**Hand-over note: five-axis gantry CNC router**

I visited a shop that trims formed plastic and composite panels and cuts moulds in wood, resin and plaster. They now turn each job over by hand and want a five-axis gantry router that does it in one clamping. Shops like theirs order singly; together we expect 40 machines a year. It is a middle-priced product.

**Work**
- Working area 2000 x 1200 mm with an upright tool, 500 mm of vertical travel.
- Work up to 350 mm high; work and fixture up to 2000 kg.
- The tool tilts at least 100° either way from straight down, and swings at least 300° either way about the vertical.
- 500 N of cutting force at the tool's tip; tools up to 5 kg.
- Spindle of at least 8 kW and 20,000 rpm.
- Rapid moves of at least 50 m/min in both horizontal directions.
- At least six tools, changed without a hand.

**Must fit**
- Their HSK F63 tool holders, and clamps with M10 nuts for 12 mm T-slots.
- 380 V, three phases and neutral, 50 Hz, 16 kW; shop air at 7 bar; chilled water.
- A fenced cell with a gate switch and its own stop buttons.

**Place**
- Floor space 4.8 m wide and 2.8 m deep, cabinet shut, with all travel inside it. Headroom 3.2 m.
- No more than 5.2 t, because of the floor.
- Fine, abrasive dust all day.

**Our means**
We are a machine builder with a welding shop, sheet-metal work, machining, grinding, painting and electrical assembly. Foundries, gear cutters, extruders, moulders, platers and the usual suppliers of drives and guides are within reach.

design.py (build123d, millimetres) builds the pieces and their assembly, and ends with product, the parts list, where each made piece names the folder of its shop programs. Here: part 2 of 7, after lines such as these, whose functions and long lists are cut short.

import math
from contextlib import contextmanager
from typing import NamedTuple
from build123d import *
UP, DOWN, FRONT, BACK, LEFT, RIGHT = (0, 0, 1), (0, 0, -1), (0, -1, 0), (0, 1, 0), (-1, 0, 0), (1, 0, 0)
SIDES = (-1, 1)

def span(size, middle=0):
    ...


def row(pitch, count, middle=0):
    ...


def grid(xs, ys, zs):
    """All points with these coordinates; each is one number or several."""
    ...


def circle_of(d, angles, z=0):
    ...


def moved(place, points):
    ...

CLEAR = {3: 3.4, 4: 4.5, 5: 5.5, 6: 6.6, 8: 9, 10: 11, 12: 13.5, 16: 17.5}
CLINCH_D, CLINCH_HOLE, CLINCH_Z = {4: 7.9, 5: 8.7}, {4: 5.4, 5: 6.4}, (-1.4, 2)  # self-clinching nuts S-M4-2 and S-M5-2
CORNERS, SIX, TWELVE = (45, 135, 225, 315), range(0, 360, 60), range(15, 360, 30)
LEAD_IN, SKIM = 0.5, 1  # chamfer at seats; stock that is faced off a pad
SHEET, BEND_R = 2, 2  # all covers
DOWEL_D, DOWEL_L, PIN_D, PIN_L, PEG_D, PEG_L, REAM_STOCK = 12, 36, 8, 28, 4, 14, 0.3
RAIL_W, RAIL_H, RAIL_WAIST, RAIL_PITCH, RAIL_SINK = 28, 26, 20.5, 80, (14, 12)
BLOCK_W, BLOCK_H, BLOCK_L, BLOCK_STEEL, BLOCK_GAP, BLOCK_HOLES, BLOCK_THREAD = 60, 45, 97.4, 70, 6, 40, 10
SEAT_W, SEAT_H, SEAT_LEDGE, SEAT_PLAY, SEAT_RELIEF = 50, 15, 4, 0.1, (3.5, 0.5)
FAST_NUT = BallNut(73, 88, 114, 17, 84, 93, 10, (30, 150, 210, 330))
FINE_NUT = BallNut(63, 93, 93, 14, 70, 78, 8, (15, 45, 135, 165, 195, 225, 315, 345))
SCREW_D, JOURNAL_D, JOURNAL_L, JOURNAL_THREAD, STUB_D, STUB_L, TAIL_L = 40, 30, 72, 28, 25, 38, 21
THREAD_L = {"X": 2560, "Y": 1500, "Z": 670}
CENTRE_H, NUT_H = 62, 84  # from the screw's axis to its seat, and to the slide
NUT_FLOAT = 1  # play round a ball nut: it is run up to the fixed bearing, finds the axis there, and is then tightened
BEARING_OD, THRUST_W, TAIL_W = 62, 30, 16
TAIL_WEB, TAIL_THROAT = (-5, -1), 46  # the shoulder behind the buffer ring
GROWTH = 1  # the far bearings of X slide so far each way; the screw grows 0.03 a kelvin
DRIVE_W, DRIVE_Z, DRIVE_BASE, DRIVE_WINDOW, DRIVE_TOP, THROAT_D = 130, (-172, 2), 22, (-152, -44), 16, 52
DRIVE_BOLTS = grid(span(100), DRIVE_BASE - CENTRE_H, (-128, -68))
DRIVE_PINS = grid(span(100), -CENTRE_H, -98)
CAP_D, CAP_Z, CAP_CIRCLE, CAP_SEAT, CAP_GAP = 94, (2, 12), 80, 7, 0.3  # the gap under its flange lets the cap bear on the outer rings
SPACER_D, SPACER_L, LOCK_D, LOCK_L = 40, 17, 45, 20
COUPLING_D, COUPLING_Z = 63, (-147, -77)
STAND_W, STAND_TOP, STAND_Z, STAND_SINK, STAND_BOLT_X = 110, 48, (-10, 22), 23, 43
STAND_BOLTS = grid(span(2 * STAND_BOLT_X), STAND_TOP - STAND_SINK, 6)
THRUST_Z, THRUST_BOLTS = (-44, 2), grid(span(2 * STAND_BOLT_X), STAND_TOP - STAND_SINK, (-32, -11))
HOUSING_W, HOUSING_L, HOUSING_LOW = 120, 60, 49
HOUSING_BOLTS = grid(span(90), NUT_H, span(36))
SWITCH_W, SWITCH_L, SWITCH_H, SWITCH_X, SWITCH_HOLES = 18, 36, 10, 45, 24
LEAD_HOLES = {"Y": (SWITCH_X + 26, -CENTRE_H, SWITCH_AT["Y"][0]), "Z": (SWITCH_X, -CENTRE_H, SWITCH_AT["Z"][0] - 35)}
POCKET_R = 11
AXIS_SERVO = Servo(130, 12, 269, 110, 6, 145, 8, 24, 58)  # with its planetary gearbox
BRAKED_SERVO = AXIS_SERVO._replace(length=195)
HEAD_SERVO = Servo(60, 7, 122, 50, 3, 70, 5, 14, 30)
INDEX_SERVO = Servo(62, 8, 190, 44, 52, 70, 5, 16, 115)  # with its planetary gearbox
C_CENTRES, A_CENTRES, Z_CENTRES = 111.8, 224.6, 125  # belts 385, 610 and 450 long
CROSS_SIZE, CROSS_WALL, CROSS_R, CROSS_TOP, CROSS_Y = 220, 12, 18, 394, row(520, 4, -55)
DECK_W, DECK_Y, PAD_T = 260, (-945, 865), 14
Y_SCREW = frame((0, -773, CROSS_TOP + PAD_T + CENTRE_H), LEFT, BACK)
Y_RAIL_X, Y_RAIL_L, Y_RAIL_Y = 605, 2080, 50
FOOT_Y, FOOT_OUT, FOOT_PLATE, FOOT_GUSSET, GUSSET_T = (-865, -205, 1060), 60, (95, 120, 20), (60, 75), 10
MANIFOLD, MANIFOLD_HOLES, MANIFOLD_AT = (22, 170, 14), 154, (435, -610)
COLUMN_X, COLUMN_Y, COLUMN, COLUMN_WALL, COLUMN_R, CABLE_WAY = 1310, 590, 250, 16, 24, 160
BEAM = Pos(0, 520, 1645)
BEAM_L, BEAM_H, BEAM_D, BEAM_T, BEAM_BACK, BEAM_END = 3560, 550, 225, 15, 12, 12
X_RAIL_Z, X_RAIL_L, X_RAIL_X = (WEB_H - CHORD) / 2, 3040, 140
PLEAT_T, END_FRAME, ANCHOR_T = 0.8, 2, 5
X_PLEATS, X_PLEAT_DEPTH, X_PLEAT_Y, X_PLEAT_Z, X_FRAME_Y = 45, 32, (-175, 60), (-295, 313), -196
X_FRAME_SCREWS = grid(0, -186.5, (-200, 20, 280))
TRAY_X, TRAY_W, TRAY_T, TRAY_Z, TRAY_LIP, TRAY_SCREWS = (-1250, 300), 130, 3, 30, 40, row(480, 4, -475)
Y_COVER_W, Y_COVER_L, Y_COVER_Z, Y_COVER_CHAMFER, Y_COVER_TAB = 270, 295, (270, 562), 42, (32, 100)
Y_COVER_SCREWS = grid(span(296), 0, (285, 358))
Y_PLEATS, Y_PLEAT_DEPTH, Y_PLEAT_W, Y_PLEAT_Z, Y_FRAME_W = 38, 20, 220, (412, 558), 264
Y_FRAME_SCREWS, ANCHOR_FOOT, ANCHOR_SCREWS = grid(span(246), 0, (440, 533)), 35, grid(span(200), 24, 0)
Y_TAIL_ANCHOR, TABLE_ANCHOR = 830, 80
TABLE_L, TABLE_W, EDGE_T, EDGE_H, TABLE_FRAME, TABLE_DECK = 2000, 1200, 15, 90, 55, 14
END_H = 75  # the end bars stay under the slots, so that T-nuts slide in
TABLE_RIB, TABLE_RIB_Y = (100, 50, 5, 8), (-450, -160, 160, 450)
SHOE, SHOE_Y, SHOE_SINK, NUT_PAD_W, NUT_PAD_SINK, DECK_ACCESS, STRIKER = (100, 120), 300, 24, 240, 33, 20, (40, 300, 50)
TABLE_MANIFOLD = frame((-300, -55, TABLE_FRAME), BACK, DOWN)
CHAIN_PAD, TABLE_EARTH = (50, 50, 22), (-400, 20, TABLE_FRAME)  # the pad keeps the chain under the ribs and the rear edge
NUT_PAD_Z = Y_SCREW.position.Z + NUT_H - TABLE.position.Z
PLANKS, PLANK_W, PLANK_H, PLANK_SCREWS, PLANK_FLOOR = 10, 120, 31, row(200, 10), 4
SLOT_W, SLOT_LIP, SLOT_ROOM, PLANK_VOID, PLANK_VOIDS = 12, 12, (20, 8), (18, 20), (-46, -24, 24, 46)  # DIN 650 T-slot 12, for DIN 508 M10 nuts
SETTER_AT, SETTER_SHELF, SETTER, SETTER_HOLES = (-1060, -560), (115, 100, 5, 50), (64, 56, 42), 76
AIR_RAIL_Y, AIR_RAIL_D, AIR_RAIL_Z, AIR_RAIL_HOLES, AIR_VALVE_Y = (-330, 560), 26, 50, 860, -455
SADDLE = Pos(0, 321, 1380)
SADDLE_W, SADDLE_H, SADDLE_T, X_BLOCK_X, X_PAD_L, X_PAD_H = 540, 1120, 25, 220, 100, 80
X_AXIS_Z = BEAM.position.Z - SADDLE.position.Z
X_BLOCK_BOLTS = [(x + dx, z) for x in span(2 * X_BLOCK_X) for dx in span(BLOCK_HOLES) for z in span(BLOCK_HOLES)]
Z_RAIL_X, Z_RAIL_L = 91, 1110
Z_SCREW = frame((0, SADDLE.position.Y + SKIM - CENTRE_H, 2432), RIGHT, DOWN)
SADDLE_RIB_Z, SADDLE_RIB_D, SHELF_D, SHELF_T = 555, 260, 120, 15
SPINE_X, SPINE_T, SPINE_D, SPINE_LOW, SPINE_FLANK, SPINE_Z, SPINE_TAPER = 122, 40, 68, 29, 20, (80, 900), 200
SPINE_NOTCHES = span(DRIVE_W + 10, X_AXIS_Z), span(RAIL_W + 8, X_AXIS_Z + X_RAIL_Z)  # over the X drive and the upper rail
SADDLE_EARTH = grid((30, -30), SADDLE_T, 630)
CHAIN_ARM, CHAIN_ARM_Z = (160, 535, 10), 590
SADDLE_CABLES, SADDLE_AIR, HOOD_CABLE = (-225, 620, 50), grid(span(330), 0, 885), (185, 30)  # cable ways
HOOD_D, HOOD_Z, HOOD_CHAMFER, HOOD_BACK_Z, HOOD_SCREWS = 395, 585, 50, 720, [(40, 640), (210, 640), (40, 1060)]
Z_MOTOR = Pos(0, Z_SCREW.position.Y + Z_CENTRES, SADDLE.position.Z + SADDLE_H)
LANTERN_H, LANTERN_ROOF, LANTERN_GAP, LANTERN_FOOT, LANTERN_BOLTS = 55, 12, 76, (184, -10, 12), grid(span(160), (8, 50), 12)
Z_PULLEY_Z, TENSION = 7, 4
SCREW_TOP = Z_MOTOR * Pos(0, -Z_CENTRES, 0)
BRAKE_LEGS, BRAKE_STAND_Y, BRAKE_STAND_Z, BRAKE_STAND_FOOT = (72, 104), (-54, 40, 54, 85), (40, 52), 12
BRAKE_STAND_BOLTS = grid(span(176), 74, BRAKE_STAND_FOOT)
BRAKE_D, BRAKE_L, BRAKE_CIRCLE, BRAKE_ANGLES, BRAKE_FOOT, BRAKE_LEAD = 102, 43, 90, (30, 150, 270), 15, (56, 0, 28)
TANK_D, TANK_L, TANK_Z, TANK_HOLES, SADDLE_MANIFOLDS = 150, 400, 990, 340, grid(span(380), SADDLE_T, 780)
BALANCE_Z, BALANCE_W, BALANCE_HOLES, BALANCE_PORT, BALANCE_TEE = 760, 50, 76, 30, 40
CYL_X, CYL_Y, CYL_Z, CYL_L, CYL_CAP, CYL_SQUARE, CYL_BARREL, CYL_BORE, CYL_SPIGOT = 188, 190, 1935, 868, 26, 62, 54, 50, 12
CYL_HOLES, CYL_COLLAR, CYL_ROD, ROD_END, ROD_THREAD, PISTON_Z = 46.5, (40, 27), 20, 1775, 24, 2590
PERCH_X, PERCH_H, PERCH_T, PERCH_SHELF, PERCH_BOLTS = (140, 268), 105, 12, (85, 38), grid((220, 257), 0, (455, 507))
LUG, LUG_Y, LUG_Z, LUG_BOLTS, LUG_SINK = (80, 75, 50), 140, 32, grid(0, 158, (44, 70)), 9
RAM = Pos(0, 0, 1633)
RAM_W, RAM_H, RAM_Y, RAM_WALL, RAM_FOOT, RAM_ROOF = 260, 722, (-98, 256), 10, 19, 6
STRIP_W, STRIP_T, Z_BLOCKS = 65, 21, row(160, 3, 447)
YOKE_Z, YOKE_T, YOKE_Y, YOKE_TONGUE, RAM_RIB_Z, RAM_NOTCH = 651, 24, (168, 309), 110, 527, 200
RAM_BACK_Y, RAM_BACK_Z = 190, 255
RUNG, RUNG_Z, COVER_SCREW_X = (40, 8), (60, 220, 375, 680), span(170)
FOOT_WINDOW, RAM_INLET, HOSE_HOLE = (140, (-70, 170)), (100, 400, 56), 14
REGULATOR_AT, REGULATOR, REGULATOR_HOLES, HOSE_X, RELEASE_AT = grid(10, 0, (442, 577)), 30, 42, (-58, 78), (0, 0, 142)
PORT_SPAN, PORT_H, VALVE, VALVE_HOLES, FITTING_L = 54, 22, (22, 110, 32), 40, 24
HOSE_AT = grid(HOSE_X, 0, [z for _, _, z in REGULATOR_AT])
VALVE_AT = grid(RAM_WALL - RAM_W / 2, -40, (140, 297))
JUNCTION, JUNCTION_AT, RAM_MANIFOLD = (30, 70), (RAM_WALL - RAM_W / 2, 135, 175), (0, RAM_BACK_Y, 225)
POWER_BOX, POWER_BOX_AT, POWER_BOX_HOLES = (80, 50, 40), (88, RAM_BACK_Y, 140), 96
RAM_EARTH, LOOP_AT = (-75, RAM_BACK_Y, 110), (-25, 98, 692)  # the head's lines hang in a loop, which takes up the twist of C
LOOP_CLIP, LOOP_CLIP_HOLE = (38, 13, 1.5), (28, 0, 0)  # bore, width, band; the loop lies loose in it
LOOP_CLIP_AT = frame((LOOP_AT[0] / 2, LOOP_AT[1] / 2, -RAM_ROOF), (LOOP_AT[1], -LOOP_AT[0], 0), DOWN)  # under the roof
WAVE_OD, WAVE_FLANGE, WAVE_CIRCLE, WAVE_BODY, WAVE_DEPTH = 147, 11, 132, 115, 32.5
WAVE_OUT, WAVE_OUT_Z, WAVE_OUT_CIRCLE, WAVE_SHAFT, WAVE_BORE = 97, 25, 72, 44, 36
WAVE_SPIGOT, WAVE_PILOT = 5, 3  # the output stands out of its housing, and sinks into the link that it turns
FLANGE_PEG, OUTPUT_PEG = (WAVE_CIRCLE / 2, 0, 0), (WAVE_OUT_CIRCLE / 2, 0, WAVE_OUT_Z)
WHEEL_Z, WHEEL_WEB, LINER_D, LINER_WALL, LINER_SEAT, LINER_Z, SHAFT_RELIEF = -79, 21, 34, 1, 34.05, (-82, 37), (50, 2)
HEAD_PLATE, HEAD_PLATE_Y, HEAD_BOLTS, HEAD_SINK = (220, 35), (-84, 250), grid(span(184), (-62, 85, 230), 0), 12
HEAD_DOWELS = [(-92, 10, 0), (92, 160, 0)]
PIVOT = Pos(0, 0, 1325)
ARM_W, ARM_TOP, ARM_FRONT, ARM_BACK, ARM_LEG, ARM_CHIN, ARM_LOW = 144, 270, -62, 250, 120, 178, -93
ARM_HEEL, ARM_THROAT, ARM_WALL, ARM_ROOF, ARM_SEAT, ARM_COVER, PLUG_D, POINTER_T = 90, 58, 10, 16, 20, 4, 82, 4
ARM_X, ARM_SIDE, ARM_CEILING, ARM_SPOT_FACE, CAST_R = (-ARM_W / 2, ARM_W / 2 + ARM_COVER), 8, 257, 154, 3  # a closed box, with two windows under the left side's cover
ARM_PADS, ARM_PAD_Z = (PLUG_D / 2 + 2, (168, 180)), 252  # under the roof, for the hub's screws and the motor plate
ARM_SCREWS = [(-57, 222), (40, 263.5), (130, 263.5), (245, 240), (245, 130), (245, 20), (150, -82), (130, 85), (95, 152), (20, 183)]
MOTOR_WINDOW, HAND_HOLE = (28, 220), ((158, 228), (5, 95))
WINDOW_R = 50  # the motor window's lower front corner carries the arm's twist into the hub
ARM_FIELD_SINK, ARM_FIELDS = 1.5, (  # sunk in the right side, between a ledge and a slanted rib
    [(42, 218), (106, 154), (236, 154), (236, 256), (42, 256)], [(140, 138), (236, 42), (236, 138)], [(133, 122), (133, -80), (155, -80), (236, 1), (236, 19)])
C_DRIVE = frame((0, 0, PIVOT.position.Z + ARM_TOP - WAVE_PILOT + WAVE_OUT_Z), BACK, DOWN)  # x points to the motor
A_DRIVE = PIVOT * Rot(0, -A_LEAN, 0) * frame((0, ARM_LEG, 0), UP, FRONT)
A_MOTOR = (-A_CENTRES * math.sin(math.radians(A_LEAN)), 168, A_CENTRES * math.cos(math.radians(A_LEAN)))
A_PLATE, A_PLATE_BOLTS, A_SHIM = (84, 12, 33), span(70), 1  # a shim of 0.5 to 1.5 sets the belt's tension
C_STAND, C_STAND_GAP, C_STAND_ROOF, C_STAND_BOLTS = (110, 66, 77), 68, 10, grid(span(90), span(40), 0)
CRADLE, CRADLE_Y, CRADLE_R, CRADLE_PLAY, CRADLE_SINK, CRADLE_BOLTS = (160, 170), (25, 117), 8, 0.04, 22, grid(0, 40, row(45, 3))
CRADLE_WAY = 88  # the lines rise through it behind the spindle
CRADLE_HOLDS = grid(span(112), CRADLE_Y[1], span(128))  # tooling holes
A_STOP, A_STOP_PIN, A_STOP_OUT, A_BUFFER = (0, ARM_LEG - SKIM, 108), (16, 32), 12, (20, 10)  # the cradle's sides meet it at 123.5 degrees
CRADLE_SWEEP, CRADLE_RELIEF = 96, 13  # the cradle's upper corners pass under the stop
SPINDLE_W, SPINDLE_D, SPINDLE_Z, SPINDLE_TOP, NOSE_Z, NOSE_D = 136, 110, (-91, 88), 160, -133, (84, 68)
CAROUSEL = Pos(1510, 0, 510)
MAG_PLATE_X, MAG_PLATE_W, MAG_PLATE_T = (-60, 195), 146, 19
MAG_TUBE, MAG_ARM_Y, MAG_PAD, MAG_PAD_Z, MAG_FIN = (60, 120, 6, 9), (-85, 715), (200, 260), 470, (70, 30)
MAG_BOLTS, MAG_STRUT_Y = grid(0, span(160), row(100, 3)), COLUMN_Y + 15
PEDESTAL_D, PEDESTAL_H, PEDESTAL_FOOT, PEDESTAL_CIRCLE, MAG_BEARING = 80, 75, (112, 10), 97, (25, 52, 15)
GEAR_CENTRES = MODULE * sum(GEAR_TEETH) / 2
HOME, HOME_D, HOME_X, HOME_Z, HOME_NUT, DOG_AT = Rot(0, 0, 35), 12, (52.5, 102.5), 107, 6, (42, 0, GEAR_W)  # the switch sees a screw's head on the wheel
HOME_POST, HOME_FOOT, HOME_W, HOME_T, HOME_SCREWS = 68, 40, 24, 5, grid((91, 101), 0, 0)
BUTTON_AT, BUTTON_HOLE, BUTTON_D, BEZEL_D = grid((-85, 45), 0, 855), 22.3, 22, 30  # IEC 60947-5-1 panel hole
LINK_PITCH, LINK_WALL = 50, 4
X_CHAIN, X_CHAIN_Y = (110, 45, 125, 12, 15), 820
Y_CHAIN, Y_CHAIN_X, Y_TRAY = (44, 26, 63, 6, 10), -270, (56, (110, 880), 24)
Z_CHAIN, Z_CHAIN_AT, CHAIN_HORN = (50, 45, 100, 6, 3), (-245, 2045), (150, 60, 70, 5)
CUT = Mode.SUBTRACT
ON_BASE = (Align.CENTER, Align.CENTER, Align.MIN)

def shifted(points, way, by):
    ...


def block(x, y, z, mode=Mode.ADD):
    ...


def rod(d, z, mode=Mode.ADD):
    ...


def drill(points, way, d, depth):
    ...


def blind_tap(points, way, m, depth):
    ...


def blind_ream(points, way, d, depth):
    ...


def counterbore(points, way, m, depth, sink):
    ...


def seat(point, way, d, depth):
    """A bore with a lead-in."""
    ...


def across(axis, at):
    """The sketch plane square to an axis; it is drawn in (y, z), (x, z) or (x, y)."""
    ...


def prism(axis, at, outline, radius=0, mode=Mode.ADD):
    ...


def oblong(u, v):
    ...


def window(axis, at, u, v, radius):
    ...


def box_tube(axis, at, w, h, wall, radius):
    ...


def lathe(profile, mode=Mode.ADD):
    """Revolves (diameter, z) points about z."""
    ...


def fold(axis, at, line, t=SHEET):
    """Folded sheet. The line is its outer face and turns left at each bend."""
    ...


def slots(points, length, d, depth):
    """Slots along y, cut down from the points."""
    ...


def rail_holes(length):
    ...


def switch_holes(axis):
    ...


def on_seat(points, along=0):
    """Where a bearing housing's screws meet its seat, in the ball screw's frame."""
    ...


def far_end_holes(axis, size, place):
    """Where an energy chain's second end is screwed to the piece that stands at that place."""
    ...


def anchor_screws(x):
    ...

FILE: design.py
def make_x_bellows_anchor():
    with BuildPart() as plate:
        prism("x", span(ANCHOR_T), oblong((X_FRAME_Y, X_PLEAT_Y[1]), X_PLEAT_Z), 3)
        drill(anchor_screws(ANCHOR_T / 2), LEFT, CLEAR[5], ANCHOR_T)
        drill(shifted(X_FRAME_SCREWS, RIGHT, ANCHOR_T / 2), LEFT, 5, ANCHOR_T)
    return plate.part


def make_chain_tray():
    with BuildPart() as channel:
        fold("x", TRAY_X, [(0, 2 * TRAY_LIP), (0, -TRAY_T), (TRAY_W + 2 * TRAY_T, -TRAY_T), (TRAY_W + 2 * TRAY_T, TRAY_LIP)], TRAY_T)
        drill(grid(TRAY_SCREWS, 0, 1.5 * TRAY_LIP), BACK, CLEAR[5], TRAY_T)
        drill(far_end_holes("X", X_CHAIN, BEAM * Pos(0, BEAM_D, TRAY_Z)), DOWN, CLEAR[5], TRAY_T)
    return channel.part


# ======== Screw drives
def thrust_seat(wall, play=0):
    seat((0, 0, CAP_Z[0]), DOWN, BEARING_OD, THRUST_W + CAP_Z[0] + play)
    rod(THROAT_D, (wall, 0), CUT)
    blind_tap(circle_of(CAP_CIRCLE, CORNERS, CAP_Z[0]), DOWN, 6, 12)


def make_drive_housing():
    motor = AXIS_SERVO
    with BuildPart() as housing:
        block(span(DRIVE_W), span(2 * CENTRE_H), DRIVE_Z)
        window("x", span(DRIVE_W), (DRIVE_BASE - CENTRE_H, CENTRE_H - DRIVE_TOP), DRIVE_WINDOW, POCKET_R)
        thrust_seat(DRIVE_WINDOW[1])
        seat((0, 0, DRIVE_Z[0]), UP, motor.spigot, motor.spigot_h + 1)
        rod(COUPLING_D + 3, (DRIVE_Z[0], DRIVE_WINDOW[0] + POCKET_R), CUT)
        blind_tap(circle_of(motor.circle, CORNERS, DRIVE_Z[0]), UP, motor.screw, 16)
        drill(on_seat(DRIVE_BOLTS), BACK, CLEAR[10], DRIVE_BASE)
        drill(DRIVE_PINS, BACK, PIN_D, DRIVE_BASE)
        drill([(x, CENTRE_H, z) for x, _, z in DRIVE_BOLTS], FRONT, 20, DRIVE_TOP)  # way in for the screws and their key
    return housing.part


def make_tail_housing():
    with BuildPart() as housing:
        block(span(STAND_W), (-CENTRE_H, STAND_TOP), STAND_Z)
        seat((0, 0, STAND_Z[0]), UP, BEARING_OD, TAIL_WEB[0] - STAND_Z[0])
        seat((0, 0, STAND_Z[1]), DOWN, BEARING_OD, STAND_Z[1] - TAIL_WEB[1])
        rod(TAIL_THROAT, TAIL_WEB, CUT)
        counterbore(shifted(STAND_BOLTS, BACK, STAND_SINK), FRONT, 10, STAND_TOP + CENTRE_H, STAND_SINK)
    return housing.part


def pair_housing(play):
    with BuildPart() as housing:
        block(span(STAND_W), (-CENTRE_H, STAND_TOP), THRUST_Z)
        thrust_seat(THRUST_Z[0], play)
        counterbore(shifted(THRUST_BOLTS, BACK, STAND_SINK), FRONT, 10, STAND_TOP + CENTRE_H, STAND_SINK)
    return housing.part


def make_thrust_housing():
    return pair_housing(0)


def make_far_housing():
    """Its pair of bearings holds the X screw's end straight, and slides as the screw warms."""
    return pair_housing(2 * GROWTH)


def make_nut_housing():
    with BuildPart() as housing:
        block(span(HOUSING_W), (-HOUSING_LOW, NUT_H), span(HOUSING_L))
        seat((0, 0, -HOUSING_L / 2), UP, FAST_NUT.body + NUT_FLOAT, HOUSING_L)
        blind_tap(circle_of(FAST_NUT.circle, FAST_NUT.angles, -HOUSING_L / 2), UP, FAST_NUT.screw, 21)
        blind_tap(HOUSING_BOLTS, FRONT, 10, 21)
    return housing.part


CAP_PROFILE = [(THROAT_D, 0), (BEARING_OD - 0.2, 0), (BEARING_OD - 0.2, CAP_Z[0] + CAP_GAP), (CAP_D, CAP_Z[0] + CAP_GAP), (CAP_D, CAP_Z[1] - LEAD_IN),
               (CAP_D - 2 * LEAD_IN, CAP_Z[1]), (BEARING_OD, CAP_Z[1]), (BEARING_OD, CAP_SEAT), (THROAT_D, CAP_SEAT)]


def make_bearing_cap():
    with BuildPart() as cap:
        lathe(CAP_PROFILE)
        drill(circle_of(CAP_CIRCLE, CORNERS, CAP_Z[1]), DOWN, CLEAR[6], CAP_Z[1] - CAP_Z[0])
    return cap.part


def sleeve_profile(bore, d, length):
    return [(bore, 0), (d - 2 * LEAD_IN, 0), (d, LEAD_IN), (d, length - LEAD_IN), (d - 2 * LEAD_IN, length), (bore, length)]


SPACER_PROFILE = sleeve_profile(JOURNAL_D + 0.2, SPACER_D, SPACER_L)


def make_bearing_spacer():
    with BuildPart() as sleeve:
        lathe(SPACER_PROFILE)
    return sleeve.part


# ======== Y cover and bellows anchors
def y_cover_outline():
    low, top = Y_COVER_Z
    return [(0, top), (Y_COVER_CHAMFER - Y_COVER_L, top), (-Y_COVER_L, top - Y_COVER_CHAMFER), (-Y_COVER_L, low)]


def make_y_cover():
    with BuildPart() as cover:
        fold("x", span(Y_COVER_W - 2 * SHEET), y_cover_outline())  # open below, for the motor's air
    return cover.part


def make_y_cover_right():
    side, low, (wide, high), bend = Y_COVER_W / 2 - SHEET, Y_COVER_Z[0], Y_COVER_TAB, BEND_R + SHEET
    with BuildPart() as cheek:
        fold("z", (low, low + high), [(side + wide, 0), (side, 0), (side, -wide)])
        block((0, side + wide), (-wide, -bend), (low, low + high), CUT)
        prism("x", (side, side + SHEET), y_cover_outline() + [(-bend, low), (-bend, low + high + SHEET), (0, low + high + SHEET)])
        block((side, side + SHEET), (-bend - SHEET, 0), (low + high, low + high + SHEET), CUT)  # bend relief
        drill([p for p in Y_COVER_SCREWS if p[0] > 0], FRONT, CLEAR[6], SHEET)
    return cheek.part


def make_y_cover_left():
    with BuildPart() as cheek:
        add(make_y_cover_right())
        mirror(about=Plane.YZ, mode=Mode.REPLACE)
    return cheek.part


def make_y_front_anchor():
    with BuildPart() as plate:
        block(span(Y_COVER_W - 2 * SHEET), (-ANCHOR_T, 0), (Y_PLEAT_Z[0], Y_COVER_Z[1] - SHEET))
        block(span(DRIVE_W + 10), (-ANCHOR_T, 0), (Y_PLEAT_Z[0], Y_SCREW.position.Z + DRIVE_W / 2 + 3), CUT)
        drill(Y_FRAME_SCREWS, FRONT, 5, ANCHOR_T)
    return plate.part


def make_y_tail_anchor():
    deck = CROSS_TOP + PAD_T
    with BuildPart() as angle:
        fold("x", span(Y_FRAME_W), [(0, Y_PLEAT_Z[1] - deck), (0, 0), (ANCHOR_FOOT, 0)], ANCHOR_T)
        drill(shifted(Y_FRAME_SCREWS, DOWN, deck), BACK, 5, ANCHOR_T)
        drill(ANCHOR_SCREWS, UP, CLEAR[5], ANCHOR_T)
    return angle.part


def make_y_table_anchor():
    pad = Y_SCREW.position.Z + NUT_H
    with BuildPart() as angle:
        fold("x", span(Y_FRAME_W), [(ANCHOR_FOOT, 0), (0, 0), (0, Y_PLEAT_Z[0] + SWITCH_H + 5 - pad)], ANCHOR_T)
        window("y", (0, ANCHOR_T), span(SCREW_D + 10), (-2 * NUT_H, SCREW_D / 2 + 5 - NUT_H), 20)
        drill(shifted(Y_FRAME_SCREWS, DOWN, pad), BACK, 5, ANCHOR_T)
        drill(ANCHOR_SCREWS, DOWN, CLEAR[5], ANCHOR_T)
    return angle.part


# ======== Table
def shoe_bolts(z):
    return [p for x, y, _ in grid(span(2 * Y_RAIL_X), span(2 * SHOE_Y), 0) for p in grid(span(BLOCK_HOLES, x), span(BLOCK_HOLES, y), z)]


def nut_pad_bolts(z):
    return [(x, y, z) for x, _, y in HOUSING_BOLTS]


def make_table_deck():
    with BuildPart() as plate:
        Box(TABLE_L, TABLE_W, TABLE_DECK, align=ON_BASE)
        drill(shoe_bolts(0) + nut_pad_bolts(0), UP, DECK_ACCESS, TABLE_DECK)
        drill(grid(PLANK_SCREWS, row(PLANK_W, PLANKS), 0) + shifted([TABLE_EARTH], DOWN, TABLE_FRAME), UP, 6, TABLE_DECK)
        drill(moved(Pos(0, 0, -TABLE_FRAME) * TABLE_MANIFOLD, grid(0, span(MANIFOLD_HOLES), 0)), UP, 5, TABLE_DECK)
    return plate.part


def make_table_edge():
    with BuildPart() as bar:
        Box(TABLE_L + 2 * EDGE_T, EDGE_T, EDGE_H, align=ON_BASE)
    return bar.part


def shelf_screws(x):
    return grid(x, span(SETTER_SHELF[1] - 30, SETTER_AT[1] + 10), EDGE_H - SETTER_SHELF[3] + 15)


def table_end(holes, small=()):
    with BuildPart() as bar:
        Box(EDGE_T, TABLE_W, END_H, align=ON_BASE)
        drill(holes, LEFT, 5, EDGE_T)
        if small:
            drill(small, LEFT, 4, EDGE_T)
    return bar.part


def make_table_left_end():
    return table_end(shelf_screws(EDGE_T / 2))


def make_table_right_end():
    return table_end(grid(EDGE_T / 2, span(AIR_RAIL_HOLES, sum(AIR_RAIL_Y) / 2), AIR_RAIL_Z), grid(EDGE_T / 2, span(VALVE_HOLES, AIR_VALVE_Y), AIR_RAIL_Z))


def make_table_rib():
    with BuildPart() as tube:
        box_tube("x", span(TABLE_L), *TABLE_RIB)
        drill([(0, 0, -TABLE_RIB[1] / 2)], UP, CLEAR[5], TABLE_RIB[2])  # vent
    return tube.part


def make_chain_pad():
    with BuildPart() as pad:
        Box(*CHAIN_PAD, align=ON_BASE)
        blind_tap(grid(0, span(Y_CHAIN[0] / 2), 0), UP, 5, 10)
    return pad.part


def make_table_shoe():
    with BuildPart() as pad:
        Box(*SHOE, TABLE_FRAME, align=ON_BASE)
        counterbore(grid(span(BLOCK_HOLES), span(BLOCK_HOLES), TABLE_FRAME), DOWN, 8, TABLE_FRAME, SHOE_SINK)
    return pad.part


def make_table_nut_pad():
    with BuildPart() as pad:
        block(span(NUT_PAD_W), span(2 * TABLE_ANCHOR - 20), (NUT_PAD_Z, TABLE_FRAME))
        counterbore(nut_pad_bolts(TABLE_FRAME), DOWN, 10, TABLE_FRAME - NUT_PAD_Z, NUT_PAD_SINK)
        blind_tap([(x, s * (TABLE_ANCHOR - y), NUT_PAD_Z) for s in SIDES for x, y, _ in ANCHOR_SCREWS], UP, 5, 12)
    return pad.part


def make_table_striker():
    with BuildPart() as bar:
        Box(*STRIKER)
    return bar.part


def make_setter_shelf():
    out, wide, thick, leg = SETTER_SHELF
    with BuildPart() as angle:
        fold("y", span(wide, SETTER_AT[1] + 10), [(0, EDGE_H - leg), (0, EDGE_H + thick), (-out, EDGE_H + thick)], thick)
        drill(shelf_screws(0), LEFT, CLEAR[5], thick)
        drill(grid(SETTER_AT[0] + TABLE_L / 2 + EDGE_T, span(SETTER_HOLES, SETTER_AT[1] + 10), EDGE_H), UP, 5, thick)
    return angle.part


def make_t_slot_plank():
    with BuildPart() as plank:
        prism("x", span(TABLE_L - 1), oblong(span(PLANK_W - 0.4), (0, PLANK_H)), 0.5)
        window("x", span(TABLE_L), span(SLOT_ROOM[0]), (PLANK_H - SLOT_LIP - SLOT_ROOM[1], PLANK_H - SLOT_LIP), 1)
        block(span(TABLE_L), span(SLOT_W), (PLANK_H - SLOT_LIP, PLANK_H), CUT)
        for y in PLANK_VOIDS:
            window("x", span(TABLE_L), span(PLANK_VOID[0], y), span(PLANK_VOID[1], PLANK_H / 2), 2)
        counterbore(grid(PLANK_SCREWS, 0, PLANK_H), DOWN, 6, PLANK_H, PLANK_H - PLANK_FLOOR)
    return plank.part


# ======== Saddle
def x_block_bolts(y):
    return [(x, y, X_AXIS_Z + s * X_RAIL_Z + z) for s in SIDES for x, z in X_BLOCK_BOLTS]


def x_nut_bolts(y, z=X_AXIS_Z):
    return [(along, y, z + up) for up, _, along in HOUSING_BOLTS]


def perch_bolts(y):
    return [(s * x, y, z) for s in SIDES for x, _, z in PERCH_BOLTS]


def z_chain_screws(y):
    return grid(span(Z_CHAIN[0] / 2, Z_CHAIN_AT[0]), y, Z_CHAIN_AT[1] + LINK_PITCH / 2 - SADDLE.position.Z)


def make_saddle_plate():
    screw, field = SADDLE.inverse() * Z_SCREW, Z_RAIL_X + RAIL_W / 2 + SEAT_PLAY
    with BuildPart() as plate:
        block(span(SADDLE_W), (0, SADDLE_T), (0, SADDLE_H))
        block((-field, field), (0, SKIM), (0, SADDLE_H), CUT)  # seat and shoulders of the Z rails
        drill(grid(span(2 * Z_RAIL_X), 0, [SADDLE_H / 2 + z for z in rail_holes(Z_RAIL_L)]) + perch_bolts(0), BACK, 8, SADDLE_T)
        counterbore(x_block_bolts(0), BACK, 8, SADDLE_T, 8)
        counterbore(x_nut_bolts(0), BACK, 10, SADDLE_T, 11)
        drill(moved(screw, on_seat(THRUST_BOLTS) + on_seat(STAND_BOLTS, THREAD_L["Z"])), BACK, 10, SADDLE_T)
        blind_tap(moved(screw, switch_holes("Z")), BACK, 4, 12)
        blind_tap(z_chain_screws(0), BACK, 5, 12)
        drill([(SADDLE_CABLES[0], 0, SADDLE_CABLES[1])], BACK, SADDLE_CABLES[2], SADDLE_T)
        drill(SADDLE_AIR + moved(screw, [LEAD_HOLES["Z"]]), BACK, HOSE_HOLE, SADDLE_T)
        blind_tap(grid(span(TANK_HOLES), SADDLE_T, TANK_Z) + [(x, y, z + dz) for x, y, z in SADDLE_MANIFOLDS for dz in span(MANIFOLD_HOLES)], FRONT, 5, 12)
        blind_tap(grid(span(BALANCE_HOLES), SADDLE_T, BALANCE_Z), FRONT, 5, 12)
        blind_tap(SADDLE_EARTH, FRONT, 6, 13)
        blind_tap(moved(SADDLE.inverse() * SCREW_TOP, shifted(BRAKE_STAND_BOLTS, DOWN, BRAKE_STAND_FOOT)), DOWN, 8, 16)
        for s in SIDES:
            blind_tap(moved(SADDLE.inverse() * BEAM * Pos(s * SADDLE_W / 2, 0, 0), X_FRAME_SCREWS), (-s, 0, 0), 5, 10)
    return plate.part


def make_saddle_block_pad():
    with BuildPart() as bar:
        block(span(X_PAD_L), (0, PAD_T), span(X_PAD_H))
        drill(grid(span(BLOCK_HOLES), 0, span(BLOCK_HOLES)), BACK, CLEAR[8], PAD_T)
    return bar.part


def make_saddle_nut_pad():
    with BuildPart() as pad:
        block(span(X_PAD_H), (0, PAD_T), span(HOUSING_W))
        drill(x_nut_bolts(0, 0), BACK, CLEAR[10], PAD_T)
    return pad.part


def make_saddle_rib():
    """Its toe stands on the pad of an upper X block."""
    toe, top = X_AXIS_Z + X_RAIL_Z + X_PAD_H / 2, SADDLE_H - SHELF_T
    with BuildPart() as plate:
        prism("x", span(GUSSET_T), [(0, toe), (SPINE_D, toe), (SPINE_D, SADDLE_RIB_Z), (SADDLE_RIB_D, SADDLE_RIB_Z), (SADDLE_RIB_D, HOOD_BACK_Z), (SHELF_D, top), (0, top)])
        drill([(GUSSET_T / 2, y, z) for y, z in HOOD_SCREWS], LEFT, 5, GUSSET_T)
    return plate.part


def make_saddle_spine():
    """Runs behind a Z rail, and takes the ram's moment past the upper X rail to the lower one."""
    low, top = SPINE_Z
    notches = [p for a, b in SPINE_NOTCHES for p in ((SPINE_D, a - SPINE_FLANK), (SPINE_LOW, a), (SPINE_LOW, b), (SPINE_D, b + SPINE_FLANK))]
    with BuildPart() as bar:
        prism("x", span(SPINE_T), [(0, low), (SPINE_LOW, low), (SPINE_D, low + SPINE_FLANK), *notches, (SPINE_D, top - SPINE_TAPER), (SPINE_LOW, top), (0, top)])
    return bar.part


def make_saddle_shelf():
    motor = Z_MOTOR.position.Y - SADDLE.position.Y - SADDLE_T
    with BuildPart() as plate:
        block(span(SADDLE_W - 2 * SHEET), (0, SHELF_D), (-SHELF_T, 0))
        drill([(x, motor + y, 0) for x, y, _ in LANTERN_BOLTS], DOWN, 8, SHELF_T)
        window("z", (-SHELF_T, 0), span(32), (-motor, motor + 16), 8)  # room for the motor's shaft
    return plate.part


def x_chain_screws(z):
    return grid(-LINK_PITCH / 2, span(X_CHAIN[0] / 2, X_CHAIN_Y - SADDLE.position.Y - SADDLE_T), z)


def make_chain_arm():
    wide, long, thick = CHAIN_ARM
    with BuildPart() as plate:
        block(span(wide), (0, long), (0, thick))
        drill(x_chain_screws(0), UP, 5, thick)
    return plate.part


def hood_outline(low):
    top = SADDLE_H + SHEET
    return [(HOOD_D, low), (HOOD_D, top - HOOD_CHAMFER), (HOOD_D - HOOD_CHAMFER, top), (0, top)]


def make_hood():
    with BuildPart() as cover:
        fold("x", span(SADDLE_W - 2 * SHEET), hood_outline(HOOD_BACK_Z))
        window("z", (SADDLE_H, SADDLE_H + SHEET), span(LANTERN_FOOT[0] + 6), (-SHELF_D, SHELF_D - 10), 4)
        drill([(0, HOOD_CABLE[0], SADDLE_H)], UP, HOOD_CABLE[1], SHEET)
    return cover.part


def make_hood_side():
    with BuildPart() as cheek:
        prism("x", span(SHEET), hood_outline(HOOD_Z) + [(0, HOOD_Z)], BEND_R)
        drill([(SHEET / 2, y, z) for y, z in HOOD_SCREWS], LEFT, CLEAR[6], SHEET)
    return cheek.part


def make_z_motor_stand():
    motor, (wide, heel, thick) = BRAKED_SERVO, LANTERN_FOOT
    with BuildPart() as stand:
        Box(motor.square, motor.square, LANTERN_H, align=ON_BASE)
        block(span(wide), (heel, motor.square / 2), (0, thick))
        block(span(LANTERN_GAP), span(motor.square), (0, LANTERN_H - LANTERN_ROOF), CUT)  # the belt's way
        seat((0, 0, LANTERN_H), DOWN, motor.spigot, motor.spigot_h + LEAD_IN)
        rod(LANTERN_GAP - 4, (0, LANTERN_H), CUT)
        blind_tap(circle_of(motor.circle, CORNERS, LANTERN_H), DOWN, motor.screw, 16)
        slots(LANTERN_BOLTS, TENSION, CLEAR[8], thick)
        drill([(motor.square / 2, -28, 24)], LEFT, 25, (motor.square - LANTERN_GAP) / 2)  # window on the belt
    return stand.part


def make_brake_stand():
    """Carries the Z screw's brake over the belt; the motor's stand slides in its notch."""
    (near, far), (front, heel, notch, back), (low, top) = BRAKE_LEGS, BRAKE_STAND_Y, BRAKE_STAND_Z
    with BuildPart() as stand:
        block((-far, far), (front, back), (low, top))
        window("z", (low, top), (-near, near), (notch, 2 * back), POCKET_R)
        for s in SIDES:
            block((s * near, s * far), (heel, back), (0, top))
        rod(34, (low, top), CUT)
        drill(circle_of(BRAKE_CIRCLE, BRAKE_ANGLES, top), DOWN, 5, top - low)
        counterbore(shifted(BRAKE_STAND_BOLTS, UP, top - BRAKE_STAND_FOOT), DOWN, 8, top, top - BRAKE_STAND_FOOT)
    return stand.part


def make_cylinder_plate():
    top = CYL_Z - SADDLE.position.Z
    with BuildPart() as plate:
        block(PERCH_X, span(PERCH_T), (top - PERCH_H - SHELF_T, top))
        drill(shifted(PERCH_BOLTS, FRONT, PERCH_T / 2), BACK, CLEAR[8], PERCH_T)
    return plate.part


def make_cylinder_shelf():
    with BuildPart() as plate:
        block((PERCH_X[0] - CYL_X, PERCH_X[0] - CYL_X + PERCH_SHELF[0]), (-PERCH_SHELF[1], SADDLE.position.Y - PERCH_T - CYL_Y), span(SHELF_T))
        rod(CYL_COLLAR[0] + 1, span(SHELF_T), CUT)
        drill(grid(span(CYL_HOLES), span(CYL_HOLES), SHELF_T / 2), DOWN, CLEAR[8], SHELF_T)
    return plate.part


def make_cylinder_gusset():
    reach = SADDLE.position.Y - PERCH_T - CYL_Y + PERCH_SHELF[1]
    with BuildPart() as plate:
        prism("x", span(GUSSET_T), [(0, 0), (-reach, 0), (-reach, -2 * GUSSET_T), (-2 * GUSSET_T, -PERCH_H), (0, -PERCH_H)])
    return plate.part


# ======== Ram
RAM_IN = RAM_W - 2 * RAM_WALL


def make_ram_right():
    with BuildPart() as plate:
        block(span(RAM_WALL), RAM_Y, (0, RAM_H))
        drill(shifted(LUG_BOLTS, RIGHT, RAM_WALL / 2), LEFT, 8, RAM_WALL)
    return plate.part


HORN_Y = SADDLE.position.Y - Z_CHAIN[1] - 2 * Z_CHAIN[2]
HORN_Z = Z_CHAIN_AT[1] + (Z_CHAIN[3] - Z_CHAIN[4] + 0.5) * LINK_PITCH - RAM.position.Z


def horn_screws(x):
    return grid(x, HORN_Y - CHAIN_HORN[1] + 20, span(CHAIN_HORN[2] - 30, HORN_Z))


def valve_screws(x):
    return [(x, y + dy, z) for _, y, z in (*VALVE_AT, JUNCTION_AT) for dy in span(VALVE_HOLES)]


def make_ram_left():
    with BuildPart() as plate:
        add(make_ram_right())
        drill([(RAM_WALL / 2, *RAM_INLET[:2])], LEFT, RAM_INLET[2], RAM_WALL)
        drill(horn_screws(RAM_WALL / 2), LEFT, 5, RAM_WALL)
        drill(valve_screws(RAM_WALL / 2), LEFT, 4, RAM_WALL)
    return plate.part


def make_ram_strip():
    with BuildPart() as bar:
        block(span(STRIP_W), (0, STRIP_T), (0, RAM_H))
        drill(grid(span(BLOCK_HOLES), 0, [z + dz for z in Z_BLOCKS for dz in span(BLOCK_HOLES)]), BACK, CLEAR[8], STRIP_T)
        drill(grid(0, 0, Z_BLOCKS), BACK, CLEAR[6], STRIP_T)  # oil lines
    return bar.part


def make_ram_foot():
    with BuildPart() as plate:
        block(span(RAM_IN), RAM_Y, (0, RAM_FOOT))
        window("z", (0, RAM_FOOT), span(FOOT_WINDOW[0]), FOOT_WINDOW[1], POCKET_R)
        drill(HEAD_BOLTS, UP, 10, RAM_FOOT)
        drill(HEAD_DOWELS, UP, PIN_D, RAM_FOOT)
    return plate.part


def make_ram_back():
    """Stiffens the ram's foot, and keeps fingers from the C belt."""
    with BuildPart() as plate:
        block(span(RAM_IN), (0, RAM_ROOF), (RAM_FOOT, RAM_BACK_Z))
        drill(grid(span(MANIFOLD_HOLES), 0, RAM_MANIFOLD[2]) + grid(POWER_BOX_AT[0], 0, span(POWER_BOX_HOLES, POWER_BOX_AT[2])), BACK, 5, RAM_ROOF)
        drill(shifted([RAM_EARTH], FRONT, RAM_BACK_Y), BACK, 6, RAM_ROOF)
    return plate.part


def make_ram_rib():
    with BuildPart() as plate:
        block(span(RAM_IN), (RAM_Y[0] + RUNG[1], RAM_NOTCH), span(RAM_WALL))
        window("z", span(RAM_WALL), span(RAM_IN - 70), (RAM_Y[0] + 40, RAM_NOTCH - 40), 25)
    return plate.part


def make_ram_yoke():
    y = Z_SCREW.position.Y
    with BuildPart() as plate:
        block(span(RAM_IN), (YOKE_Y[0], RAM_Y[1]), (0, YOKE_T))
        block(span(YOKE_TONGUE - 2), YOKE_Y, (0, YOKE_T))
        seat((0, y, YOKE_T), DOWN, FINE_NUT.body + NUT_FLOAT, YOKE_T)
        drill(moved(Pos(0, y, 0), circle_of(FINE_NUT.circle, FINE_NUT.angles)), UP, FINE_NUT.screw, YOKE_T)
    return plate.part


def make_ram_roof():
    with BuildPart() as plate:
        block(span(RAM_IN), RAM_Y, (-RAM_ROOF, 0))
        window("z", (-RAM_ROOF, 0), span(YOKE_TONGUE + 6), (RAM_NOTCH, YOKE_Y[1]), 8)
        drill(moved(LOOP_CLIP_AT, [LOOP_CLIP_HOLE]), UP, 5, RAM_ROOF)
    return plate.part


def make_ram_rung():
    with BuildPart() as bar:
        block(span(RAM_IN), (0, RUNG[1]), span(RUNG[0]))
        drill(grid(COVER_SCREW_X, 0, 0), BACK, 5, RUNG[1])
    return bar.part


def regulator_screws(y):
    return [(x + dx, y, z + REGULATOR * 0.7) for x, _, z in REGULATOR_AT for dx in span(REGULATOR_HOLES)]

def make_ram_cover():
    with BuildPart() as cover:
        prism("y", (0, SHEET), oblong(span(RAM_W), (0, RAM_H)), 2)
        drill(grid(COVER_SCREW_X, 0, RUNG_Z), BACK, CLEAR[5], SHEET)
        drill(regulator_screws(0), BACK, CLINCH_HOLE[4], SHEET)
        drill(HOSE_AT, BACK, HOSE_HOLE, SHEET)
        drill([RELEASE_AT], BACK, BUTTON_HOLE, SHEET)
    return cover.part


def make_rod_lug():
    out, deep, high = LUG
    with BuildPart() as lug:
        block((0, out), (LUG_Y, LUG_Y + deep), span(high))
        counterbore([(out, y, z - LUG_Z - high / 2) for _, y, z in LUG_BOLTS], LEFT, 8, out, LUG_SINK)
        drill([(CYL_X - RAM_W / 2, CYL_Y, high / 2)], DOWN, 16, high)
    return lug.part


def make_chain_horn():
    out, leg, high, thick = CHAIN_HORN
    with BuildPart() as angle:
        fold("z", span(high, HORN_Z), [(0, HORN_Y - leg), (0, HORN_Y), (-out, HORN_Y)], thick)
        drill(horn_screws(0), LEFT, CLEAR[5], thick)
        drill(far_end_holes("Z", Z_CHAIN, RAM * Pos(-RAM_W / 2, 0, 0)), FRONT, 5, thick)
    return angle.part


# ======== Head
def make_head_plate():
    (wide, thick), flange = HEAD_PLATE, C_DRIVE.position.Z - RAM.position.Z
    with BuildPart() as plate:
        block(span(wide), HEAD_PLATE_Y, (-thick, 0))
        rod(WAVE_OD + 3, (-thick, flange), CUT)
        seat((0, 0, flange), UP, WAVE_BODY, -flange)
        drill(circle_of(WAVE_CIRCLE, TWELVE, flange), UP, 5, -flange)
        counterbore(shifted(HEAD_BOLTS, DOWN, thick), UP, 10, thick, HEAD_SINK)
        blind_tap(shifted(C_STAND_BOLTS, BACK, C_CENTRES), DOWN, 6, 16)
        blind_ream(HEAD_DOWELS, DOWN, PIN_D, PIN_L / 2)
        blind_ream(moved(RAM.inverse() * C_DRIVE, [FLANGE_PEG]), UP, PEG_D, PEG_L / 2)
    return plate.part


def make_c_motor_stand():
    motor, high = HEAD_SERVO, C_STAND[2]
    with BuildPart() as stand:
        Box(*C_STAND, align=ON_BASE)
        block(span(C_STAND_GAP), span(C_STAND[1]), (0, high - C_STAND_ROOF), CUT)
        seat((0, 0, high), DOWN, motor.spigot, C_STAND_ROOF)
        drill(circle_of(motor.circle, CORNERS, high), DOWN, motor.screw, C_STAND_ROOF)
        drill(C_STAND_BOLTS, UP, 7.5, high)  # wide, to tighten the belt
    return stand.part


def arm_outline(proud=0):
    leg = ARM_LEG - proud
    return [(ARM_FRONT, ARM_TOP), (ARM_FRONT, ARM_CHIN), (ARM_LEG - ARM_THROAT, ARM_CHIN), (leg, ARM_CHIN - ARM_THROAT + proud), (leg, ARM_LOW),
            (ARM_BACK - ARM_HEEL, ARM_LOW), (ARM_BACK, ARM_LOW + ARM_HEEL), (ARM_BACK, ARM_TOP)]


def arm_sections():
    """The cored room and its two windows, in (y, z)."""
    slant, floor, rise = ARM_WALL * math.sqrt(2), -WAVE_CIRCLE / 2 - 4, ARM_CEILING - ARM_PAD_Z
    throat, heel = ARM_LEG + ARM_CHIN - ARM_THROAT + slant, ARM_LOW + ARM_HEEL - ARM_BACK + slant
    front, back, leg, chin = ARM_FRONT + ARM_WALL, ARM_BACK - ARM_WALL, ARM_LEG + ARM_SEAT, ARM_CHIN + ARM_WALL
    (hub, (near, far)), (first, last) = ARM_PADS, MOTOR_WINDOW
    roof = [(far + 2 * rise, ARM_CEILING), (far, ARM_PAD_Z), (near, ARM_PAD_Z), (near - 2 * rise, ARM_CEILING), (hub + 2 * rise, ARM_CEILING), (hub, ARM_PAD_Z)]
    room = [(front, ARM_PAD_Z), (front, chin), (throat - chin, chin), (leg, throat - leg), (leg, floor), (floor - heel, floor), (back, back + heel), (back, ARM_CEILING), *roof]
    return room, [(first, ARM_PAD_Z), (first, chin), (last, chin), (last, ARM_CEILING), *roof], oblong(*HAND_HOLE)


def arm_windows(x):
    _, motor_window, hand_hole = arm_sections()
    with BuildSketch(across("x", x)) as shape:
        with BuildLine():
            Polyline(*motor_window, close=True)
        make_face()
        fillet(shape.vertices().sort_by_distance(motor_window[1])[1:], POCKET_R)
        fillet(shape.vertices().sort_by_distance(motor_window[1])[0], WINDOW_R)
    extrude(shape.sketch, x[1] - x[0], dir=RIGHT)
    prism("x", x, hand_hole, POCKET_R)


def arm_core():
    (left, right), room = ARM_X, arm_sections()[0]
    with BuildPart(mode=Mode.PRIVATE) as core:
        prism("x", (left + ARM_SIDE, right - ARM_SIDE), room, POCKET_R)
        fillet(core.faces().filter_by(Axis.X).edges(), CAST_R)
        arm_windows((left, 0))
    return core.part


def a_plate_bolts(z):
    return grid([A_MOTOR[0] + x for x in A_PLATE_BOLTS], A_MOTOR[1] + A_PLATE[1] / 2, z)


def on_rim(points):
    return [(ARM_X[0], y, z) for y, z in points]


A_PLATE_SEAT = (ARM_X[0], round(A_MOTOR[0] + A_PLATE[0] / 2 + 2)), span(3 * A_PLATE[1], sum(ARM_PADS[1]) / 2), (ARM_PAD_Z, ARM_TOP - ARM_ROOF)


def make_head_arm():
    c_drive, a_drive, core = PIVOT.inverse() * C_DRIVE, PIVOT.inverse() * A_DRIVE, arm_core()
    with BuildPart() as arm:
        prism("x", ARM_X, arm_outline(SKIM), POCKET_R)
        add(core, mode=CUT)
        for field in ARM_FIELDS:
            prism("x", (ARM_X[1] - ARM_FIELD_SINK, ARM_X[1]), field, POCKET_R, CUT)
        seat((0, 0, ARM_TOP), DOWN, WAVE_OUT, WAVE_PILOT)
        drill([(0, 0, ARM_TOP - WAVE_PILOT)], DOWN, *SHAFT_RELIEF)
        rod(LINER_SEAT, (ARM_PAD_Z, ARM_TOP), CUT)
        drill(circle_of(WAVE_OUT_CIRCLE, TWELVE, ARM_TOP), DOWN, CLEAR[5], ARM_ROOF)
        blind_ream(moved(c_drive, [OUTPUT_PEG]), DOWN, PEG_D, PEG_L / 2)
        rod(PLUG_D, (ARM_CHIN, ARM_TOP - ARM_ROOF), CUT)  # way in for the hub's screws, and their spot face
        block(*A_PLATE_SEAT, CUT)
        counterbore(a_plate_bolts(ARM_TOP), DOWN, 5, ARM_ROOF, 5)
        drill([(0, ARM_LEG, 0)], FRONT, ARM_SPOT_FACE, SKIM)  # the flange's seat is cut with its bore
        seat((0, ARM_LEG, 0), BACK, WAVE_BODY, ARM_SEAT)
        blind_tap(moved(a_drive, circle_of(WAVE_CIRCLE, TWELVE)), BACK, 5, 12)
        blind_ream(moved(a_drive, [FLANGE_PEG]), BACK, PEG_D, PEG_L / 2)
        drill([A_STOP], BACK, A_STOP_PIN[0], ARM_SEAT + SKIM)
        blind_tap(pointer_screws(ARM_FRONT), BACK, 4, 5.5)
        blind_tap(on_rim(ARM_SCREWS), RIGHT, 4, 9)
    return arm.part


def pointer_screws(y):
    return grid(0, y, (ARM_TOP - 52, ARM_TOP - 36))


def make_zero_pointer():
    with BuildPart() as finger:
        prism("y", (-POINTER_T, 0), [(-10, -62), (10, -62), (10, -14), (2, -2), (-2, -2), (-10, -14)], 1)
        drill(shifted(pointer_screws(0), DOWN, ARM_TOP), FRONT, CLEAR[4], POINTER_T)
    return finger.part


def make_arm_cover():
    with BuildPart() as cover:
        prism("x", span(ARM_COVER), arm_outline(), POCKET_R)
        drill([(ARM_COVER / 2, y, z) for y, z in ARM_SCREWS], LEFT, CLEAR[4], ARM_COVER)
    return cover.part


def make_a_motor_plate():
    motor, (wide, thick, low), top = HEAD_SERVO, A_PLATE, ARM_TOP - ARM_ROOF - A_SHIM - A_MOTOR[2]
    with BuildPart() as plate:
        block(span(wide), (0, thick), (-low, top))
        seat((0, 0, 0), BACK, motor.spigot, thick)
        drill([(x, 0, z) for x, z, _ in circle_of(motor.circle, CORNERS)], BACK, motor.screw, thick)
        blind_tap(grid(A_PLATE_BOLTS, thick / 2, top), DOWN, 5, 14)
    return plate.part


def make_a_motor_shim():
    with BuildPart() as strip:
        prism("z", (-A_SHIM, 0), oblong(span(A_PLATE[0]), (0, A_PLATE[1])), 1)
        drill(grid(A_PLATE_BOLTS, A_PLATE[1] / 2, 0), DOWN, CLEAR[5], A_SHIM)
    return strip.part


CRADLE_POCKET = span(CRADLE_WAY), (SPINDLE_D / 2, SPINDLE_D / 2 + CRADLE_SINK), (-CRADLE_WAY / 2, CRADLE[1] / 2 + 2 * POCKET_R + 2)


def make_spindle_cradle():
    output, back, side, a_drive = ARM_LEG - WAVE_OUT_Z, SPINDLE_D / 2, CRADLE[0] / 2, PIVOT.inverse() * A_DRIVE
    way_x, way_y, way_z = CRADLE_POCKET
    with BuildPart() as cradle:
        prism("y", CRADLE_Y, oblong(span(CRADLE[0]), span(CRADLE[1])), CRADLE_R)
        block(span(SPINDLE_W + CRADLE_PLAY), (CRADLE_Y[0], back), span(CRADLE[1]), CUT)
        window("y", way_y, way_x, way_z, POCKET_R)
        with BuildSketch(across("y", CRADLE_Y)) as corners:
            Rectangle(*CRADLE, align=(Align.CENTER, Align.MIN))
            Circle(CRADLE_SWEEP, mode=CUT)
        extrude(corners.sketch, CRADLE_RELIEF, dir=FRONT, mode=CUT)
        drill([(0, output + WAVE_PILOT, 0)], BACK, WAVE_OD + 3, WAVE_OUT_Z)  # a skirt over the reducer's flange
        seat((0, output + WAVE_PILOT, 0), FRONT, WAVE_OUT, WAVE_PILOT)
        drill([(0, output, 0)], FRONT, *SHAFT_RELIEF)
        drill([(0, back, 0)], BACK, LINER_SEAT, output - back)
        drill(moved(a_drive, circle_of(WAVE_OUT_CIRCLE, TWELVE, WAVE_OUT_Z)), FRONT, CLEAR[5], output - back)
        blind_ream(moved(a_drive, [OUTPUT_PEG]), FRONT, PEG_D, PEG_L / 2)
        drill(CRADLE_HOLDS, FRONT, CLEAR[6], CRADLE_Y[1] - back)
        for s in SIDES:
            drill(shifted(CRADLE_BOLTS, RIGHT, s * side), (-s, 0, 0), CLEAR[8], side - SPINDLE_W / 2)
    return cradle.part


def make_cable_liner():
    with BuildPart() as tube:
        rod(LINER_D, LINER_Z)
        rod(LINER_D - 2 * LINER_WALL, LINER_Z, CUT)
    return tube.part


# ======== Carousel
def carousel_flange(d):
    with BuildPart() as plate:
        prism("x", (0, PAD_T), oblong(span(MAG_PAD[0]), span(MAG_PAD[1])), 5)
        drill(MAG_BOLTS, RIGHT, d, PAD_T)
    return plate.part


def make_carousel_pad():
    return carousel_flange(10)


def make_carousel_flange():
    return carousel_flange(CLEAR[10])


MAG_ROOT = COLUMN_X + COLUMN / 2 + 2 * PAD_T
MAG_STRUT_L = CAROUSEL.position.X + MAG_PLATE_X[1] - MAG_TUBE[0] - MAG_ROOT


def make_carousel_strut():
    with BuildPart() as tube:
        box_tube("x", (0, MAG_STRUT_L), *MAG_TUBE)
    return tube.part


def make_carousel_fin():
    long, (high, cut) = MAG_STRUT_L + MAG_TUBE[0] / 2, MAG_FIN
    with BuildPart() as plate:
        prism("y", span(GUSSET_T), [(0, 0), (long, 0), (long, high - cut), (long - cut, high), (0, high)])
    return plate.part


def make_carousel_arm():
    with BuildPart() as tube:
        box_tube("y", (MAG_ARM_Y[0] + MAG_TUBE[2], MAG_ARM_Y[1] - MAG_TUBE[2]), *MAG_TUBE)
    return tube.part


def make_carousel_arm_cap():
    wide, high, thick, radius = MAG_TUBE
    with BuildPart() as plate:
        prism("y", span(thick), oblong(span(wide), span(high)), radius)
        drill([(0, thick / 2, 2.5 * thick - high / 2)], FRONT, thick, thick)  # vent
    return plate.part


def make_carousel_plate():
    motor = INDEX_SERVO
    with BuildPart() as plate:
        prism("z", (-MAG_PLATE_T, 0), oblong(MAG_PLATE_X, span(MAG_PLATE_W)), 3)
        rod(MAG_BEARING[1] - 6, (-MAG_PLATE_T, 0), CUT)
        drill(circle_of(PEDESTAL_CIRCLE, CORNERS), DOWN, 6, MAG_PLATE_T)
        drill([(GEAR_CENTRES, 0, 0)], DOWN, motor.spigot, MAG_PLATE_T)
        drill(shifted(circle_of(motor.circle, CORNERS), RIGHT, GEAR_CENTRES), DOWN, motor.screw, MAG_PLATE_T)
        drill(moved(HOME, HOME_SCREWS), DOWN, 5, MAG_PLATE_T)
    return plate.part


def make_home_bracket():
    with BuildPart() as angle:
        fold("y", span(HOME_W), [(HOME_POST, HOME_Z + HOME_W / 2), (HOME_POST, 0), (HOME_POST + HOME_FOOT, 0)], HOME_T)
        drill([(HOME_POST, 0, HOME_Z)], RIGHT, HOME_D + 0.5, HOME_T)
        drill(HOME_SCREWS, UP, CLEAR[5], HOME_T)
    return angle.part


def pedestal_profile():
    (foot, thick), (_, od, wide), top = PEDESTAL_FOOT, MAG_BEARING, PEDESTAL_H
    return [(od + 1, 0), (foot, 0), (foot, thick), (PEDESTAL_D, thick), (PEDESTAL_D, top - 1), (PEDESTAL_D - 2, top), (od + 1, top), (od, top - LEAD_IN),
            (od, top - wide), (od - 6, top - wide), (od - 6, wide), (od, wide), (od, LEAD_IN)]


def make_pedestal():
    with BuildPart() as housing:
        lathe(pedestal_profile())
        drill(circle_of(PEDESTAL_CIRCLE, CORNERS), UP, CLEAR[6], PEDESTAL_FOOT[1])
    return housing.part
